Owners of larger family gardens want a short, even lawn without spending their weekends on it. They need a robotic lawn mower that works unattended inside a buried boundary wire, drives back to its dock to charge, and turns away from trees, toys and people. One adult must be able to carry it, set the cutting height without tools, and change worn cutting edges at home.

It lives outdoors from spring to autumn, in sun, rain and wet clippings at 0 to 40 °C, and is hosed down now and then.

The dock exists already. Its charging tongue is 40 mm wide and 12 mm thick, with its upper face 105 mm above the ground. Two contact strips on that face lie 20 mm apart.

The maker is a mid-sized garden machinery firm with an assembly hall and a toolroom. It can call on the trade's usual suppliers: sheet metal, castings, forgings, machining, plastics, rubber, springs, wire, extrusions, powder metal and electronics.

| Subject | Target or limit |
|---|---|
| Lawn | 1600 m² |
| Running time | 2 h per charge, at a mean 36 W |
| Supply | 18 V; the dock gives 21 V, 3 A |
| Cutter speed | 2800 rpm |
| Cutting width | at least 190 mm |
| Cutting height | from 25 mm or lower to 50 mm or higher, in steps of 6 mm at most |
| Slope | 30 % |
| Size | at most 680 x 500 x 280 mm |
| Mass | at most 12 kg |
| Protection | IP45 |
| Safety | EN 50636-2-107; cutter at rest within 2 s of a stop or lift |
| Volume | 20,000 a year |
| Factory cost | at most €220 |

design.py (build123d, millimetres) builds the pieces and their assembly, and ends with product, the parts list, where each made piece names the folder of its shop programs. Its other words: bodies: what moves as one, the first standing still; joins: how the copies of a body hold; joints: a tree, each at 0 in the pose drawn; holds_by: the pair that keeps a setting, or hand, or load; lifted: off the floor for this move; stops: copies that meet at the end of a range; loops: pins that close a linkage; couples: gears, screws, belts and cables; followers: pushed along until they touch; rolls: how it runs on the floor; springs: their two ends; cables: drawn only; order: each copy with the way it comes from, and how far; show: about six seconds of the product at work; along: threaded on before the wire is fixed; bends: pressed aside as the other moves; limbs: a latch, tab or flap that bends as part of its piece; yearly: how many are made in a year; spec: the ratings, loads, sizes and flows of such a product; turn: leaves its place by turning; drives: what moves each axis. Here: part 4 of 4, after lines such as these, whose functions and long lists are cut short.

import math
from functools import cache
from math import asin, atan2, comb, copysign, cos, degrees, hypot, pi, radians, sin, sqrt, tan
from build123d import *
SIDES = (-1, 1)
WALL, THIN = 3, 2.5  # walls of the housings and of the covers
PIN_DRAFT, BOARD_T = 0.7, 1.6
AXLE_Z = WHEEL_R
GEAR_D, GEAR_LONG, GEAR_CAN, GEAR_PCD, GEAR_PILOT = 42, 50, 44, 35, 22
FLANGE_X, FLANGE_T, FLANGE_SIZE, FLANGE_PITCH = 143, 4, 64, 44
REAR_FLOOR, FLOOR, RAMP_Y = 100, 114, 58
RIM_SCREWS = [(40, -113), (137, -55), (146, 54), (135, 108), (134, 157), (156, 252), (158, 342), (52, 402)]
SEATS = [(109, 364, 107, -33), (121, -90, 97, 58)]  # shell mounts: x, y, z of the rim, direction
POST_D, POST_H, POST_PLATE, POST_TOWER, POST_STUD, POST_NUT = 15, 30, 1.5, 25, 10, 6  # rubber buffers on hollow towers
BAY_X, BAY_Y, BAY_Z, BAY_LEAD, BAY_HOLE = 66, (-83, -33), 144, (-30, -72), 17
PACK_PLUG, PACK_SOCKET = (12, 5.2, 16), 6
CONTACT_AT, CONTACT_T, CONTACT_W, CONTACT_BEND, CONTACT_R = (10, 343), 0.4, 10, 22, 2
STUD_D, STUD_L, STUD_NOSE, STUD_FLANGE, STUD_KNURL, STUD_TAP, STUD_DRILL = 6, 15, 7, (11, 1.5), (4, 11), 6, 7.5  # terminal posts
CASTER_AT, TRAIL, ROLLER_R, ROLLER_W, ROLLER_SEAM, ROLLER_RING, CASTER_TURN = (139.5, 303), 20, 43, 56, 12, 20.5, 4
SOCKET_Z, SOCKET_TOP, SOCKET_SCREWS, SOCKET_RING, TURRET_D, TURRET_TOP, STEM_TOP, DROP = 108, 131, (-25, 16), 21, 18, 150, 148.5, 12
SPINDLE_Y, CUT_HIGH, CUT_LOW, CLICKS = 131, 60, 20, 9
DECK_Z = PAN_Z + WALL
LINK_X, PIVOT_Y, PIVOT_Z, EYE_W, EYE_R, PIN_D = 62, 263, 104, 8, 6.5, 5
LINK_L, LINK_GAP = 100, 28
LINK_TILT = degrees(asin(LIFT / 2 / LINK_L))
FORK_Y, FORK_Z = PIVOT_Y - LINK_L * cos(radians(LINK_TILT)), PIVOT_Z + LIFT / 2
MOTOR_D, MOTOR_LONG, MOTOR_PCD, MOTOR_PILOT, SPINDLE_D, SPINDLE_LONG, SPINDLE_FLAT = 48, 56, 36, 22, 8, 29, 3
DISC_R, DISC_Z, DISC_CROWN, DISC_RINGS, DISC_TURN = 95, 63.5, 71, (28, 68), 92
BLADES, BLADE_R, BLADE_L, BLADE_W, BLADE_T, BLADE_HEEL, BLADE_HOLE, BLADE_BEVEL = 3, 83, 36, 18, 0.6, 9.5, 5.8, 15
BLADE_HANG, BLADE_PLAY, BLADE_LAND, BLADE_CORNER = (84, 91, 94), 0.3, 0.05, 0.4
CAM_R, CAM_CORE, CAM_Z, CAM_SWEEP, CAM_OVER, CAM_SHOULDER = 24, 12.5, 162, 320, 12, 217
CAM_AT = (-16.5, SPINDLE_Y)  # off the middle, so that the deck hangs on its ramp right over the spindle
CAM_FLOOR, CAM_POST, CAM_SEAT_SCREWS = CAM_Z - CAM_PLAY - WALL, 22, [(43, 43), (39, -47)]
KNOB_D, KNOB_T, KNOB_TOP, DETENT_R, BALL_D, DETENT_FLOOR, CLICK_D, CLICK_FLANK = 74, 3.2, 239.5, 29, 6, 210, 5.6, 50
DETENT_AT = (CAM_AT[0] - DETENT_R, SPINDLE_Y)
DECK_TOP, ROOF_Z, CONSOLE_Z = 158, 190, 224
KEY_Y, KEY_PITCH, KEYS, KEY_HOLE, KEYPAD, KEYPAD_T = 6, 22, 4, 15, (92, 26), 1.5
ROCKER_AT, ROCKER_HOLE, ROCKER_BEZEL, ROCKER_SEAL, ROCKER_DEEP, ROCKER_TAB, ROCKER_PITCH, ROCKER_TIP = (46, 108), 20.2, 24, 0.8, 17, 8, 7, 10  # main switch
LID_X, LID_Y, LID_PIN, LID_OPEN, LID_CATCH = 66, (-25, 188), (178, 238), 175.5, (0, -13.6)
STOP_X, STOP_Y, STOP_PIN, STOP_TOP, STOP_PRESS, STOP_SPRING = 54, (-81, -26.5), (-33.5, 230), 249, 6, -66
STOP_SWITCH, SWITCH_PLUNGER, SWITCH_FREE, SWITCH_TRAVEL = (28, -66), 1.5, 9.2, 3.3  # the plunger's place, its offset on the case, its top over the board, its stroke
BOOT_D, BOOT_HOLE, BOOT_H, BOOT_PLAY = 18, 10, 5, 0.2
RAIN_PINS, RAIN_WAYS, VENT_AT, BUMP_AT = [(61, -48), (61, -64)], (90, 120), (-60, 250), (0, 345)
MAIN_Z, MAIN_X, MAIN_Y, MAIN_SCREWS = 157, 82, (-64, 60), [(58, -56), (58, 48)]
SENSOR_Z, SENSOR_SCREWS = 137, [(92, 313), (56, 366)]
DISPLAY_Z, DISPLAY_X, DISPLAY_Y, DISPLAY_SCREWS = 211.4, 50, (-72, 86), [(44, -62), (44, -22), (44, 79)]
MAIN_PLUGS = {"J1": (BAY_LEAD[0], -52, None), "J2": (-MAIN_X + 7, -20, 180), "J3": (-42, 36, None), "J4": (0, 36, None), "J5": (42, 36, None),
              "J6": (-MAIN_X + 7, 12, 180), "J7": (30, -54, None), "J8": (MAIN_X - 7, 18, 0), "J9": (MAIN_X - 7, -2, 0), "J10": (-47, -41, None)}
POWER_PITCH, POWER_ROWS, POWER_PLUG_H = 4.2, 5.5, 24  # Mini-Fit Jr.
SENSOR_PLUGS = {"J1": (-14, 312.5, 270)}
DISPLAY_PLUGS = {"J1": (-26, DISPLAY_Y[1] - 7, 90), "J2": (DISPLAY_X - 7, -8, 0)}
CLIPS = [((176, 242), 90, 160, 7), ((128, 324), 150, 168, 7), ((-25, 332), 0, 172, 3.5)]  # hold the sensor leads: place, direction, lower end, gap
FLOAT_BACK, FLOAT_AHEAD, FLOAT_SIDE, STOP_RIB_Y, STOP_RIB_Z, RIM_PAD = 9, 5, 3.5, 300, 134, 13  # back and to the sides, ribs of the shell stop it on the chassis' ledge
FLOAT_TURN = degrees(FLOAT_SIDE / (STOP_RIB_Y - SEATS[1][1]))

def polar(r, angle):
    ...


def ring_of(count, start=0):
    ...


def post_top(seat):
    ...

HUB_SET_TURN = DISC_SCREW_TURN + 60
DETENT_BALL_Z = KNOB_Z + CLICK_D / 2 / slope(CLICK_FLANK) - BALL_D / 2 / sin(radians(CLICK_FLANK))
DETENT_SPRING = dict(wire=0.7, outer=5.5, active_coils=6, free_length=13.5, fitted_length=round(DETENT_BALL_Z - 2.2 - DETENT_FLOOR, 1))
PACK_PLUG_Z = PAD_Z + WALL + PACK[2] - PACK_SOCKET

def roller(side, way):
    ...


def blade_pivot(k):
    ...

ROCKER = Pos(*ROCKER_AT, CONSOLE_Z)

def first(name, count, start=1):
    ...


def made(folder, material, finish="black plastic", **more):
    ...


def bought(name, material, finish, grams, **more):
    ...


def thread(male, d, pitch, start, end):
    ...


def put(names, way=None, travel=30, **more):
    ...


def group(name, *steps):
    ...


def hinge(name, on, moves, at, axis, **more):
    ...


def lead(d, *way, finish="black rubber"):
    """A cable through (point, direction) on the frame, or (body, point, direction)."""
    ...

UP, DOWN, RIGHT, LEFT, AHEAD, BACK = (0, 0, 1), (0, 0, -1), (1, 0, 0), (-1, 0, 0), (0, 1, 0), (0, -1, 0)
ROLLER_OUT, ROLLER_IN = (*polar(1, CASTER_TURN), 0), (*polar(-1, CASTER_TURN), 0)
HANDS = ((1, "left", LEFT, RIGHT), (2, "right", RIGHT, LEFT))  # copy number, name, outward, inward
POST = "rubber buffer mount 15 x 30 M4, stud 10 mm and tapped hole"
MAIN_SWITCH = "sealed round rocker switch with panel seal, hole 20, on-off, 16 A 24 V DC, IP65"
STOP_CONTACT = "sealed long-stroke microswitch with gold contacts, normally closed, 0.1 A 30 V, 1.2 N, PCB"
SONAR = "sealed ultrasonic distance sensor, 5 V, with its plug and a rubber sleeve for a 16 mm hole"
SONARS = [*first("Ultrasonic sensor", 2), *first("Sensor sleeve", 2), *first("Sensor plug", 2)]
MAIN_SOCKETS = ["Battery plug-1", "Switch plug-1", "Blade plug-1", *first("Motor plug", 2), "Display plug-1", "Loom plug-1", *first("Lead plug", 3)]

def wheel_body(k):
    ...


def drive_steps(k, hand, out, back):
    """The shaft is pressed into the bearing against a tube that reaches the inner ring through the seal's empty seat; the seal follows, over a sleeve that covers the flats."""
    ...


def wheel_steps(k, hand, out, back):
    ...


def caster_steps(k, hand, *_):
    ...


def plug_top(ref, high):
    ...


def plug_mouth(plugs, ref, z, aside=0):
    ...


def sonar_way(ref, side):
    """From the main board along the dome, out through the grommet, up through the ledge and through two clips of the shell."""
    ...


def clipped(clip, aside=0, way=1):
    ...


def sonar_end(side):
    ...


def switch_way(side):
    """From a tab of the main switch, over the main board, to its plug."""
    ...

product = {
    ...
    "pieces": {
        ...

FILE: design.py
        "Knob O-ring": {"bought": "ORING 11x2"},
        "Detent spring": made("detent_spring", "stainless steel 304", "steel"),
        "Detent ball": {"bought": "BALL 6", "material": "stainless steel 420"},
        "Lid": made("lid", "PC"),
        "Stop button": made("stop_button", "ASA", "#c8201a plastic"),
        "Hinge pin": bought("grooved pin 3 x 12, round head, stainless steel, ISO 8746", "stainless steel 304", "steel", 0.8),
        "Stop spring": made("stop_spring", "stainless steel 304", "steel"),
        "Stop boot": made("stop_boot", "rubber EPDM", "black rubber"),
        "Stop switch": bought(STOP_CONTACT, "PBT", "black plastic", 0.8),
        "Stop switch plunger": bought(STOP_CONTACT, "POM", "white plastic", 0.1),
        "Main switch": bought(MAIN_SWITCH, "PA6", "black plastic", 6),
        "Main switch rocker": bought(MAIN_SWITCH, "PA6", "black plastic", 1.5),
        "Main switch seal": bought(MAIN_SWITCH, "rubber EPDM", "black rubber", 0.2),
        "Magnet": {"bought": "MAGNET 8x3"},
        "Display window": made("display_window", "PC", "clear"),
        "Keypad": made("keypad", "rubber EPDM", "grey rubber"),
        "Main board": made("main_board", "FR4", "green"),
        "Sensor board": made("sensor_board", "FR4", "green"),
        "Display board": made("display_board", "FR4", "green"),
        "LCD": bought("graphic LCD module 128 x 64, 3.3 V, I2C", "glass", "#8a9a80 plastic", 18),
        "Key": bought("tact switch 6 x 6 x 11", "PA6", "black plastic", 0.4),
        "Battery plug": bought("Mini-Fit Jr. header and plug, 2 x 3 poles, 9 A each, two in parallel", "PA6", "white plastic", 5),
        "Switch plug": bought("Mini-Fit Jr. header and plug, 2 x 2 poles, 9 A each, two in parallel", "PA6", "white plastic", 3.5),
        "Blade plug": bought("Mini-Fit Jr. header and plug, 2 x 4 poles, 9 A", "PA6", "white plastic", 6.5),
        "Motor plug": bought("Micro-Fit 3.0 header and plug, 2 x 4 poles, 5 A", "PA6", "black plastic", 3),
        "Display plug": bought("JST XH header and plug, 8 poles, upright", "PA6", "white plastic", 1.5),
        "Loom plug": bought("JST XH header and plug, 8 poles, side entry", "PA6", "white plastic", 1.7),
        "Lead plug": bought("JST XH header and plug, 4 poles, side entry", "PA6", "white plastic", 1),
        "Shell post foot": bought(POST, "zinc steel", "zinc steel", 2.9, threads=[thread(False, 4, 0.7, (0, 0, 0), (0, 0, POST_NUT))]),
        "Shell post rubber": bought(POST, "rubber, 70 shore a", "black rubber", 5.4, flexible=True),
        "Shell post head": bought(POST, "zinc steel", "zinc steel", 3.6, threads=[thread(True, 4, 0.7, (0, 0, 0), (0, 0, POST_STUD))]),
        "Post screw with thread lock": {"bought": "ISO7045 M4x8", "finish": "blackened steel"},
        "Ultrasonic sensor": bought(SONAR, "aluminium", "black paint", 7),
        "Sensor sleeve": bought(SONAR, "rubber EPDM", "black rubber", 2),
        "Sensor plug": bought(SONAR, "PA6", "black plastic", 2),
    },
    "bodies": {
        "frame": ["Lower chassis-1"],
        "shell": ["Shell-1", *first("Shell post head", 4), *first("Insert", 4, 4), "Magnet-3", *SONARS],
        **{f"{hand} wheel": wheel_body(k) for k, hand, *_ in HANDS},
        **{f"{hand} caster": [*[f"{name}-{k}" for name in ("Caster rod", "Thrust washer", "Stem washer", "Lift magnet", "Roller washer")],
                              *[c for name in ("Cross pin", "Roller bearing inner ring") for c in first(name, 2, 2 * k - 1)]] for k, hand, *_ in HANDS},
        **{f"{hand} roller": [f"Roller barrel-{k}", f"Roller cap-{k}", f"Roller spacer-{k}", *first("Roller bearing outer ring", 2, 2 * k - 1)] for k, hand, *_ in HANDS},
        "lower link": ["Deck link-1"],
        "upper link": ["Deck link-2"],
        "deck": ["Motor carrier-1", "Guard pan-1", *first("Pan screw", 4), *first("Fork pin", 4), "Blade motor-1", *first("Sealing washer", 4, 9), *first("Motor screw with thread lock", 4, 9),
                 *first("Compression limiter", 4, 9), "Spindle seal-1", "Lift rod-1", "Cross pin-5"],
        "disc": ["Cutting disc-1", "Blade motor shaft-1", "Blade hub-1", "Set screw with thread lock-1", *first("Disc screw with thread lock", 3), *first("Disc washer", 3),
                 *first("Insert", BLADES), *first("Blade screw with thread lock", BLADES)],
        **{f"blade {k + 1}": [f"Blade-{k + 1}"] for k in range(BLADES)},
        "knob": ["Height knob-1", "Height cam-1", "Knob screw-1"],
        "detent": ["Detent ball-1"],
        "lid": ["Lid-1", "Magnet-1"],
        "stop button": ["Stop button-1"],
        **{f"{hand} plunger": [f"Stop switch plunger-{k}"] for k, hand, *_ in HANDS},
        "rocker": ["Main switch rocker-1"],
    },
    "joins": [
        *[[c, "Lower chassis-1", "press"] for c in ("Grommet-1", *first("Terminal post", 2))], ["Lead tie-1", "Grommet-1", "clamp"], ["Main switch-1", "Upper chassis-1", "snap"],
        ["Vent-1", "Upper chassis-1", "glue"], ["Battery pad-1", "Battery-1", "glue"],
        ["Display window-1", "Upper chassis-1", "glue"], ["Keypad-1", "Upper chassis-1", "glue"], *[[c, "Upper chassis-1", "glue"] for c in first("Stop boot", 2)],
        *[[f"{a}-{k}", f"{b}-{k}", how] for k in (1, 2) for a, b, how in (
            ("Axle bearing outer ring", "Motor flange", "press"), ("Axle seal", "Motor flange", "press"), ("Axle bearing inner ring", "Wheel gearmotor shaft", "press"),
            ("Wheel hub", "Wheel outer", "press"), ("Roller washer", "Caster rod", "press"), ("Stem washer", "Caster rod", "press"), ("Lift magnet", "Caster rod", "glue"), ("Roller barrel", "Roller cap", "weld"))],
        *[[f"{a}-{k}", f"{b}-{(k + 1) // 2}", how] for k in (1, 2, 3, 4) for a, b, how in (
            ("Caster bush", "Caster socket", "press"), ("Cross pin", "Caster rod", "press"), ("Bracket pin", "Hinge bracket", "press"),
            ("Roller bearing outer ring", "Roller cap" if k % 2 else "Roller barrel", "press"))],
        # the knurled brass inserts, limiters and terminal posts are pushed in hot
        *[[c, "Motor carrier-1", "press"] for c in (*first("Fork pin", 4), "Spindle seal-1", "Lift rod-1", *first("Compression limiter", 4, 9))], ["Cross pin-5", "Lift rod-1", "press"],
        *[[c, f"Motor flange-{k}", "press"] for k in (1, 2) for c in first("Compression limiter", 4, 4 * k - 3)],
        ["Cup tie-1", "Bellows-1", "clamp"],
        *[[c, "Cutting disc-1", "press"] for c in first("Insert", BLADES)],
        *[[c, "Shell-1", "press"] for c in (*first("Insert", 4, 4), *first("Sensor sleeve", 2))], ["Magnet-3", "Shell-1", "glue"],
        *[[c, "Upper chassis-1", "press"] for c in first("Hinge pin", 4)], ["Magnet-1", "Lid-1", "glue"], ["Magnet-2", "Upper chassis-1", "glue"],
        *[[c, "Main board-1", "solder"] for c in MAIN_SOCKETS],
        ["Loom plug-2", "Sensor board-1", "solder"], *[[c, "Display board-1", "solder"] for c in ("Loom plug-3", "Lead plug-4", "LCD-1", *first("Key", KEYS), *first("Stop switch", 2))],
    ],
    "joints": [
        *[hinge(f"{hand} wheel", "frame", f"{hand} wheel", (out[0] * FLANGE_X, 0, AXLE_Z), RIGHT) for _, hand, out, _ in HANDS],
        # a caster swivels without end, and drops when the mower is lifted
        *[{"name": f"{hand} caster", "type": "turn-slide", "on": "frame", "moves": f"{hand} caster", "at": [out[0] * CASTER_AT[0], CASTER_AT[1], SOCKET_Z], "axis": UP,
           "range": {"slide": [-DROP, 0], "turn": [-180, 180]}, "holds_by": "load", "lifted": True} for _, hand, out, _ in HANDS],
        *[hinge(f"{hand} roller", f"{hand} caster", f"{hand} roller", roller(out[0], 1).position, ROLLER_OUT) for _, hand, out, _ in HANDS],
        hinge("height knob", "frame", "knob", (*CAM_AT, CONSOLE_Z), UP, range=[-CAM_SWEEP, 0], holds_by=["Detent ball-1", "Height knob-1"]),
        {"name": "detent", "type": "slide", "on": "frame", "moves": "detent", "at": [*DETENT_AT, DETENT_BALL_Z], "axis": UP, "range": [-1.5, 0]},
        hinge("deck lift", "frame", "lower link", (0, PIVOT_Y, PIVOT_Z), RIGHT, range=[0, 2 * LINK_TILT]),
        hinge("deck level", "lower link", "deck", (0, FORK_Y, FORK_Z), RIGHT),
        hinge("upper link", "frame", "upper link", (0, PIVOT_Y, PIVOT_Z + LINK_GAP), RIGHT),
        hinge("spindle", "deck", "disc", (0, SPINDLE_Y, DECK_Z), UP),
        *[hinge(f"blade {k + 1}", "disc", f"blade {k + 1}", (*blade_pivot(k), CUT_HIGH), UP) for k in range(BLADES)],
        {"name": "shell float", "type": "turn-slide", "on": "frame", "moves": "shell", "at": [0, SEATS[1][1], post_top(SEATS[1])], "axis": AHEAD, "about": UP,
         "range": {"slide": [-FLOAT_BACK, FLOAT_AHEAD], "turn": [-FLOAT_TURN, FLOAT_TURN]}, "holds_by": ["Shell post rubber-1", "Shell post head-1"]},
        hinge("lid", "frame", "lid", (0, *LID_PIN), LEFT, range=[0, LID_OPEN], holds_by="hand"),  # shut, its magnets hold it
        hinge("stop button", "frame", "stop button", (0, *STOP_PIN), RIGHT, range=[0, STOP_PRESS]),
        *[{"name": f"{hand} stop switch", "type": "slide", "on": "frame", "moves": f"{hand} plunger", "at": [out[0] * STOP_SWITCH[0], STOP_SWITCH[1], DISPLAY_Z + BOARD_T], "axis": UP,
           "range": [-SWITCH_TRAVEL, 0]} for _, hand, out, _ in HANDS],
        hinge("main switch", "frame", "rocker", ROCKER.position, LEFT, range=[0, 2 * ROCKER_TIP], holds_by=["Main switch-1", "Main switch rocker-1"]),
    ],
    "stops": [{"joint": "height knob", "at": at, "between": ["Height knob-1", "Upper chassis-1"]} for at in (-CAM_SWEEP, 0)]
    + [{"joint": "lid", "at": at, "between": ["Lid-1", other]} for at, other in ((0, "Upper chassis-1"), (LID_OPEN, "Shell-1"))]
    + [{"joint": "shell float.slide", "at": -FLOAT_BACK, "between": ["Shell-1", "Lower chassis-1"]}]
    + [{"joint": "stop button", "at": at, "between": ["Stop button-1", "Upper chassis-1"]} for at in (0, STOP_PRESS)]
    + [{"joint": f"{hand} caster.slide", "at": at, "between": pair} for k, hand, *_ in HANDS
       for at, pair in ((0, [f"Thrust washer-{k}", f"Caster bush-{2 * k - 1}"]), (-DROP, [f"Stem washer-{k}", f"Caster bush-{2 * k}"]))],
    "loops": [{"between": ["upper link", "deck"], "at": [0, FORK_Y, FORK_Z + LINK_GAP], "axis": RIGHT}],
    # there is no gearing here: the two links form a parallelogram, and these are its angles
    "couples": [{"follows": "deck level", "drive": "deck lift", "ratio": -1, "between": ["Fork pin-2", "Deck link-2"]},
                {"follows": "upper link", "drive": "deck lift", "ratio": 1, "between": ["Deck link-2", "Fork pin-4"]}],
    "followers": [{"joint": "deck lift", "between": ["Lift rod-1", "Height cam-1"], "toward": 1}, {"joint": "detent", "between": ["Detent ball-1", "Height knob-1"], "toward": 1},
                  *[{"joint": f"{hand} boot", "between": [f"{hand} boot", "Stop button-1"], "toward": -1} for _, hand, *_ in HANDS],
                  *[{"joint": f"{hand} stop switch", "between": [f"Stop switch plunger-{k}", f"{hand} boot"], "toward": 1} for k, hand, *_ in HANDS]],
    "limbs": [{"name": f"{hand} boot", "of": f"Stop boot-{k}", "box": [[-3.4, -3.4, -3.5], [3.4, 3.4, BOOT_H + 0.1]], "at": [out[0] * STOP_SWITCH[0], STOP_PIN[0], CONSOLE_Z + 1], "axis": RIGHT,
               "range": [0, STOP_PRESS]} for k, hand, out, _ in HANDS],
    "springs": [{"copy": "Detent spring-1", "from": ["frame", [*DETENT_AT, DETENT_FLOOR]], "to": ["detent", [*DETENT_AT, DETENT_FLOOR + DETENT_SPRING["fitted_length"]]]},
                {"copy": "Stop spring-1", "from": ["frame", [0, STOP_SPRING, CONSOLE_Z]], "to": ["stop button", [0, STOP_SPRING, STOP_TOP - THIN]]}],
    "bends": [*[[f"Shell post rubber-{k}", f"Shell post head-{k}"] for k in (1, 2, 3, 4)], ["Bellows-1", "Motor carrier-1"]],
    "rolls": {"along": AHEAD, "wheels": [[f"{hand} {joint}", f"{piece}-{k}"] for joint, piece in (("wheel", "Wheel outer"), ("roller", "Roller barrel")) for k, hand, *_ in HANDS]},
    "drives": [*[{"joint": f"{hand} wheel", "by": [f"Wheel gearmotor-{k}", f"Wheel gearmotor shaft-{k}"], "rated": 4, "peak": 7, "speed": 198} for k, hand, *_ in HANDS],
               {"joint": "spindle", "by": ["Blade motor-1", "Blade motor shaft-1"], "rated": 0.2, "peak": 0.3, "speed": 16800}],
    # Supply rails:
    #   battery, 18 V (15 to 21), 12 A peak, 15 A fuse: main board J1. The main switch (J10) lies behind the fuse and parts everything from the pack.
    #   charge, 21 V, 3 A from the dock: nose contacts, J2, a fuse, a diode, a transistor and a shunt. The controller switches it by the pack's thermistor, voltage and current.
    #   motor rail, 18 V, 10.7 A peak, behind stop relay K1 and a soft-start transistor: drivers U5 (left wheel, 2.3 A, J3), U6 (blade, 6.1 A, J4) and U7 (right wheel, 2.3 A, J5);
    #     each lead has 3 phases, 3 Hall lines and their 5 V pair. The controller reads the rail, and so finds a welded contact before it starts.
    #   5 V, 1 A from the buck converter: motor Hall sensors, ultrasonic sensors (J8, J9), relay coils, buzzer. 3.3 V, 0.3 A from it: controller, radio, tilt sensor, both small boards.
    # Inputs: lift, collision (ahead and sideways) and boundary wire from the sensor board (J6); keys, rain pins and both channels of the stop button from the display board (J7).
    # Each stop switch opens when pressed and clears a latch of its own, which only the start key sets again. Without software, one latch lets both relays drop;
    # the other puts the drivers to sleep. The relays also drop when the controller stops pulsing their watchdog.
    # Dropped, K2 lays two resistors across the blade motor's phases, which stops the disc in 1.6 s, and K1 one across the motor rail, which brakes the wheels.
    "cables": [
        lead(5, ((*BAY_LEAD, PACK_PLUG_Z + PACK_PLUG[2]), UP), ((*BAY_LEAD, 184), UP), ((-46, -70, 202), LEFT), ((-62, -53, 203), AHEAD), ((-62, -30, 203), AHEAD), ((-46, -14, 203), RIGHT),
             ((BAY_LEAD[0], -31, 203), BACK), (plug_top("J1", POWER_PLUG_H + 2), DOWN), (plug_top("J1", POWER_PLUG_H), DOWN)),  # the loop lets the pack out far enough to unplug it
        *[lead(2.8, *switch_way(side)) for side in SIDES],
        *[lead(4.5, ((s * (FLANGE_X - GEAR_LONG - GEAR_CAN), 0, AXLE_Z + 12), (-s, 0, 0)), ((s * 30, 20, 130), (0, 0.9, 0.4)), ((s * 42, 52, 144), AHEAD), ((s * 42, 68, 160), UP), ((s * 42, 68, 180), UP), ((s * 42, 52, 196), BACK),
               (plug_top(ref, 21), DOWN), (plug_top(ref, 17), DOWN)) for s, ref in zip(SIDES, ("J3", "J5"))],
        lead(5.5, ("deck", (3, SPINDLE_Y - MOTOR_D / 2 + 1, 146), (0, -0.5, 0.87)), ("deck", (3, SPINDLE_Y - 31, 170), UP), ((22, 97, 199), (0.93, -0.1, 0.35)), ((44, 77, 205), BACK),
             ((29, 53, 205), (-0.86, -0.5, 0)), (plug_top("J4", POWER_PLUG_H + 1), DOWN), (plug_top("J4", POWER_PLUG_H), DOWN)),
        lead(4, (plug_mouth(MAIN_PLUGS, "J6", MAIN_Z), LEFT), ((-97, 26, 162), AHEAD), ((-95, 245, 162), AHEAD), ((-70, 272, 162), RIGHT), ((-34, 274, 158), RIGHT),
             (plug_mouth(SENSOR_PLUGS, "J1", SENSOR_Z), AHEAD)),
        *[lead(2.2, (plug_mouth(MAIN_PLUGS, "J2", MAIN_Z, s * 2.5), LEFT), ((-102 + s * 1.5, -4, 168), AHEAD), ((-99 + s * 1.5, 240, 168), AHEAD), ((-70, 262 - s * 1.5, 170), RIGHT),
               ((s * 4 + 6, 278, 150), (0, 0.5, -0.87)), *[((s * CONTACT_AT[0], CONTACT_AT[1] - back, FLOOR + STUD_L + 1.8), AHEAD) for back in (40, 12)]) for s in SIDES],
        lead(3.5, (plug_top("J7", 9.8), UP), ((22, -30, 202), AHEAD), ((-26, 60, 195), AHEAD), ((-26, 91, 195), AHEAD), ((-26, 102, 205.8), UP), ((-26, 91, 216.5), BACK),
             (plug_mouth(DISPLAY_PLUGS, "J1", DISPLAY_Z), BACK)),
        *[lead(1.4, ((x + polar(12, way)[0], y + polar(12, way)[1], CONSOLE_Z - WALL - 1.8), (*polar(1, way), 0)), ((mid, -20, 217), AHEAD), (plug_mouth(DISPLAY_PLUGS, "J2", DISPLAY_Z, off), LEFT))
          for (x, y), way, mid, off in ((RAIN_PINS[0], RAIN_WAYS[0], 62, 2.5), (RAIN_PINS[1], RAIN_WAYS[1], 58, -2.5))],
        lead(3.5, *sonar_way("J9", -1), ("shell", (82, 348, 178), (-0.85, 0.5, 0.15)), *sonar_end(1)),
        lead(3.5, *sonar_way("J8", 1), ("shell", (80, 334, 174), LEFT), *clipped(CLIPS[2], way=-1), *sonar_end(-1)),
    ],
    "order": [
        # each O-ring is greased, and slid onto its post over a thin sleeve that covers the knurl
        *[group(f"{hand} terminal", put(f"Terminal post-{k}"), put(f"Terminal O-ring-{k}", UP)) for k, hand, *_ in HANDS],
        put("Lower chassis-1"), *[put(f"@{hand} terminal", DOWN) for _, hand, *_ in HANDS],
        *[step for hand in HANDS for step in drive_steps(*hand)],
        group("cutting unit", put("Motor carrier-1"), put(first("Compression limiter", 4, 9), DOWN), put("Spindle seal-1", DOWN), put(["Blade motor-1", "Blade motor shaft-1"], UP, 80),
              put(first("Sealing washer", 4, 9), DOWN), put(first("Motor screw with thread lock", 4, 9), DOWN), put("Lift rod-1", UP, 50), put("Cross pin-5", BACK),
              put("Blade hub-1", DOWN), put("Set screw with thread lock-1", (*polar(1, DISC_TURN + HUB_SET_TURN), 0)),
              put(first("Deck link", 2), AHEAD), put(first("Fork pin", 2), LEFT), put(first("Fork pin", 2, 3), RIGHT),
              put(first("Hinge bracket", 2), AHEAD), put(first("Bracket pin", 2), LEFT, 35), put(first("Bracket pin", 2, 3), RIGHT, 35)),
        put("@cutting unit", DOWN, 130), put(first("Bracket screw", 2), DOWN, 50),
        # the bellows goes in through the dome from above; its foot is tied in the open, under the floor, before the guard covers it
        put("Bellows-1", UP, 130), put("Cup tie-1", in_place="tied"), put("Cam seat-1", UP, 70), put(first("Seat screw", 4), UP), put("Guard pan-1", DOWN, 60), put(first("Pan screw", 4), DOWN),

        *[step for hand in HANDS for step in caster_steps(*hand)],
        put("Dock guide-1", DOWN), put(first("Cover screw", 2, 9), DOWN), put(first("Charge contact", 2), DOWN), put(first("Terminal washer", 2), DOWN), put(first("Terminal screw", 2), DOWN),
        put(first("Ring terminal", 2), UP), put(first("Terminal washer", 2, 3), UP), put(first("Terminal screw", 2, 3), UP),
        put("Front cover-1", DOWN, 50), put(first("Cover screw", 6), DOWN), put("Nose cover-1", DOWN), put(first("Cover screw", 2, 7), DOWN),
        group("main", put("Main board-1"), put(MAIN_SOCKETS, UP)), put("@main", UP),
        group("sensors", put("Sensor board-1"), put("Loom plug-2", UP)), put("@sensors", UP), put(first("Board screw", 8), UP),
        # the sensor leads' plugs pass through the open hole; the slit grommet is then folded round the leads and squeezed in
        put("Grommet-1", RIGHT, 20), put("Lead tie-1", in_place="tied"),
        # the cam goes on its post with the low part of its ramp under the lift rod, and is then turned to the highest cut
        put("Height cam-1", path=[[0, 0, CAM_POST + 4], [-12, 0, 0], [0, 0, 60]], turn={"at": [*CAM_AT, CAM_Z], "axis": UP, "angle": -CAM_SWEEP * 3 / 4}), put("Chassis seal-1", UP),
        group("display", put("Display board-1"), put(["LCD-1", *first("Key", KEYS), "Loom plug-3", "Lead plug-4"], UP),
              *[put([f"Stop switch-{k}", f"Stop switch plunger-{k}"], UP) for k in (1, 2)]),
        group("top", put("Upper chassis-1"), put("Vent-1", UP), put(first("Rain pin seal", 2), UP), put(first("Rain pin", 2), UP), put(first("Ring terminal", 2, 3), DOWN),
              put(first("Terminal washer", 2, 5), DOWN), put(first("Terminal nut", 2), DOWN), put(["Main switch-1", "Main switch rocker-1", "Main switch seal-1"], UP, 35),
              put("@display", DOWN, 70), put(first("Board screw", 6, 9), DOWN),
              put(["Display window-1", "Keypad-1", *first("Stop boot", 2), "Magnet-2"], UP), put("Stop spring-1", UP), put("Stop button-1", UP), put("Hinge pin-3", LEFT), put("Hinge pin-4", RIGHT)),
        put("@top", UP, 100), put(first("Rim screw", 2 * len(RIM_SCREWS)), UP),
        put("Knob O-ring-1", UP), put("Detent spring-1", UP), put("Detent ball-1", UP), put("Height knob-1", UP), put("Knob screw-1", UP),
        group("flap", put("Lid-1"), put("Magnet-1", DOWN)), put("@flap", UP), put("Hinge pin-1", LEFT), put("Hinge pin-2", RIGHT),
        group("cover", put("Shell-1"), put([*first("Insert", 4, 4), "Magnet-3"], DOWN), put(SONARS, AHEAD, 45),
              put([f"Shell post {part}-{k}" for k in (1, 2, 3, 4) for part in ("foot", "rubber", "head")], DOWN)),
        put("@cover", UP, 210), put(first("Post screw with thread lock", 4), DOWN, 100),  # the sensor leads are plugged in and clipped before the shell is lowered
        *[step for hand in HANDS for step in wheel_steps(*hand)],
        group("cutter", put("Cutting disc-1"), put(first("Insert", BLADES), DOWN), put(first("Blade", BLADES), DOWN), put(first("Blade screw with thread lock", BLADES), DOWN)),
        put("@cutter", DOWN), put(first("Disc washer", 3), DOWN), put(first("Disc screw with thread lock", 3), DOWN),
        group("pack", put(["Battery-1", "Pack plug-1"]), put("Battery pad-1", UP)), put("@pack", DOWN, 90),
        group("hatch", put("Battery hatch-1"), put("Hatch gasket-1", UP)), put("@hatch", DOWN, 40), put(first("Hatch screw", 4), DOWN),
    ],
    "show": [
        {"move": {"lid": LID_OPEN}, "seconds": 0.7}, {"move": {"height knob": -CAM_SWEEP * 3 / 4}, "seconds": 1.1}, {"move": {"main switch": 2 * ROCKER_TIP}, "seconds": 0.2},
        {"move": {"lid": 0, "left caster.turn": 180 - CASTER_TURN, "right caster.turn": 180 - CASTER_TURN}, "seconds": 0.7},
        {"move": {"spindle": 360, **{f"blade {k + 1}": (a - BLADE_HANG[k] + 180) % 360 - 180 for k, a in enumerate(ring_of(BLADES, DISC_TURN))}}, "seconds": 0.7},
        {"move": {"spindle": 3600, "roll": 700}, "seconds": 2.4, "steady": True},
        {"move": {"shell float.slide": -FLOAT_BACK, "spindle": 3960}, "seconds": 0.3}, {"move": {"shell float.slide": 0, "stop button": STOP_PRESS}, "seconds": 0.4},
    ],
    "spec": {"size": [600, 470, 250], "grams": 10600, "volts": 18, "watts": 36, "run_hours": 2, "ip": 45, "rpm": 2800, "use": "outdoor"},
}
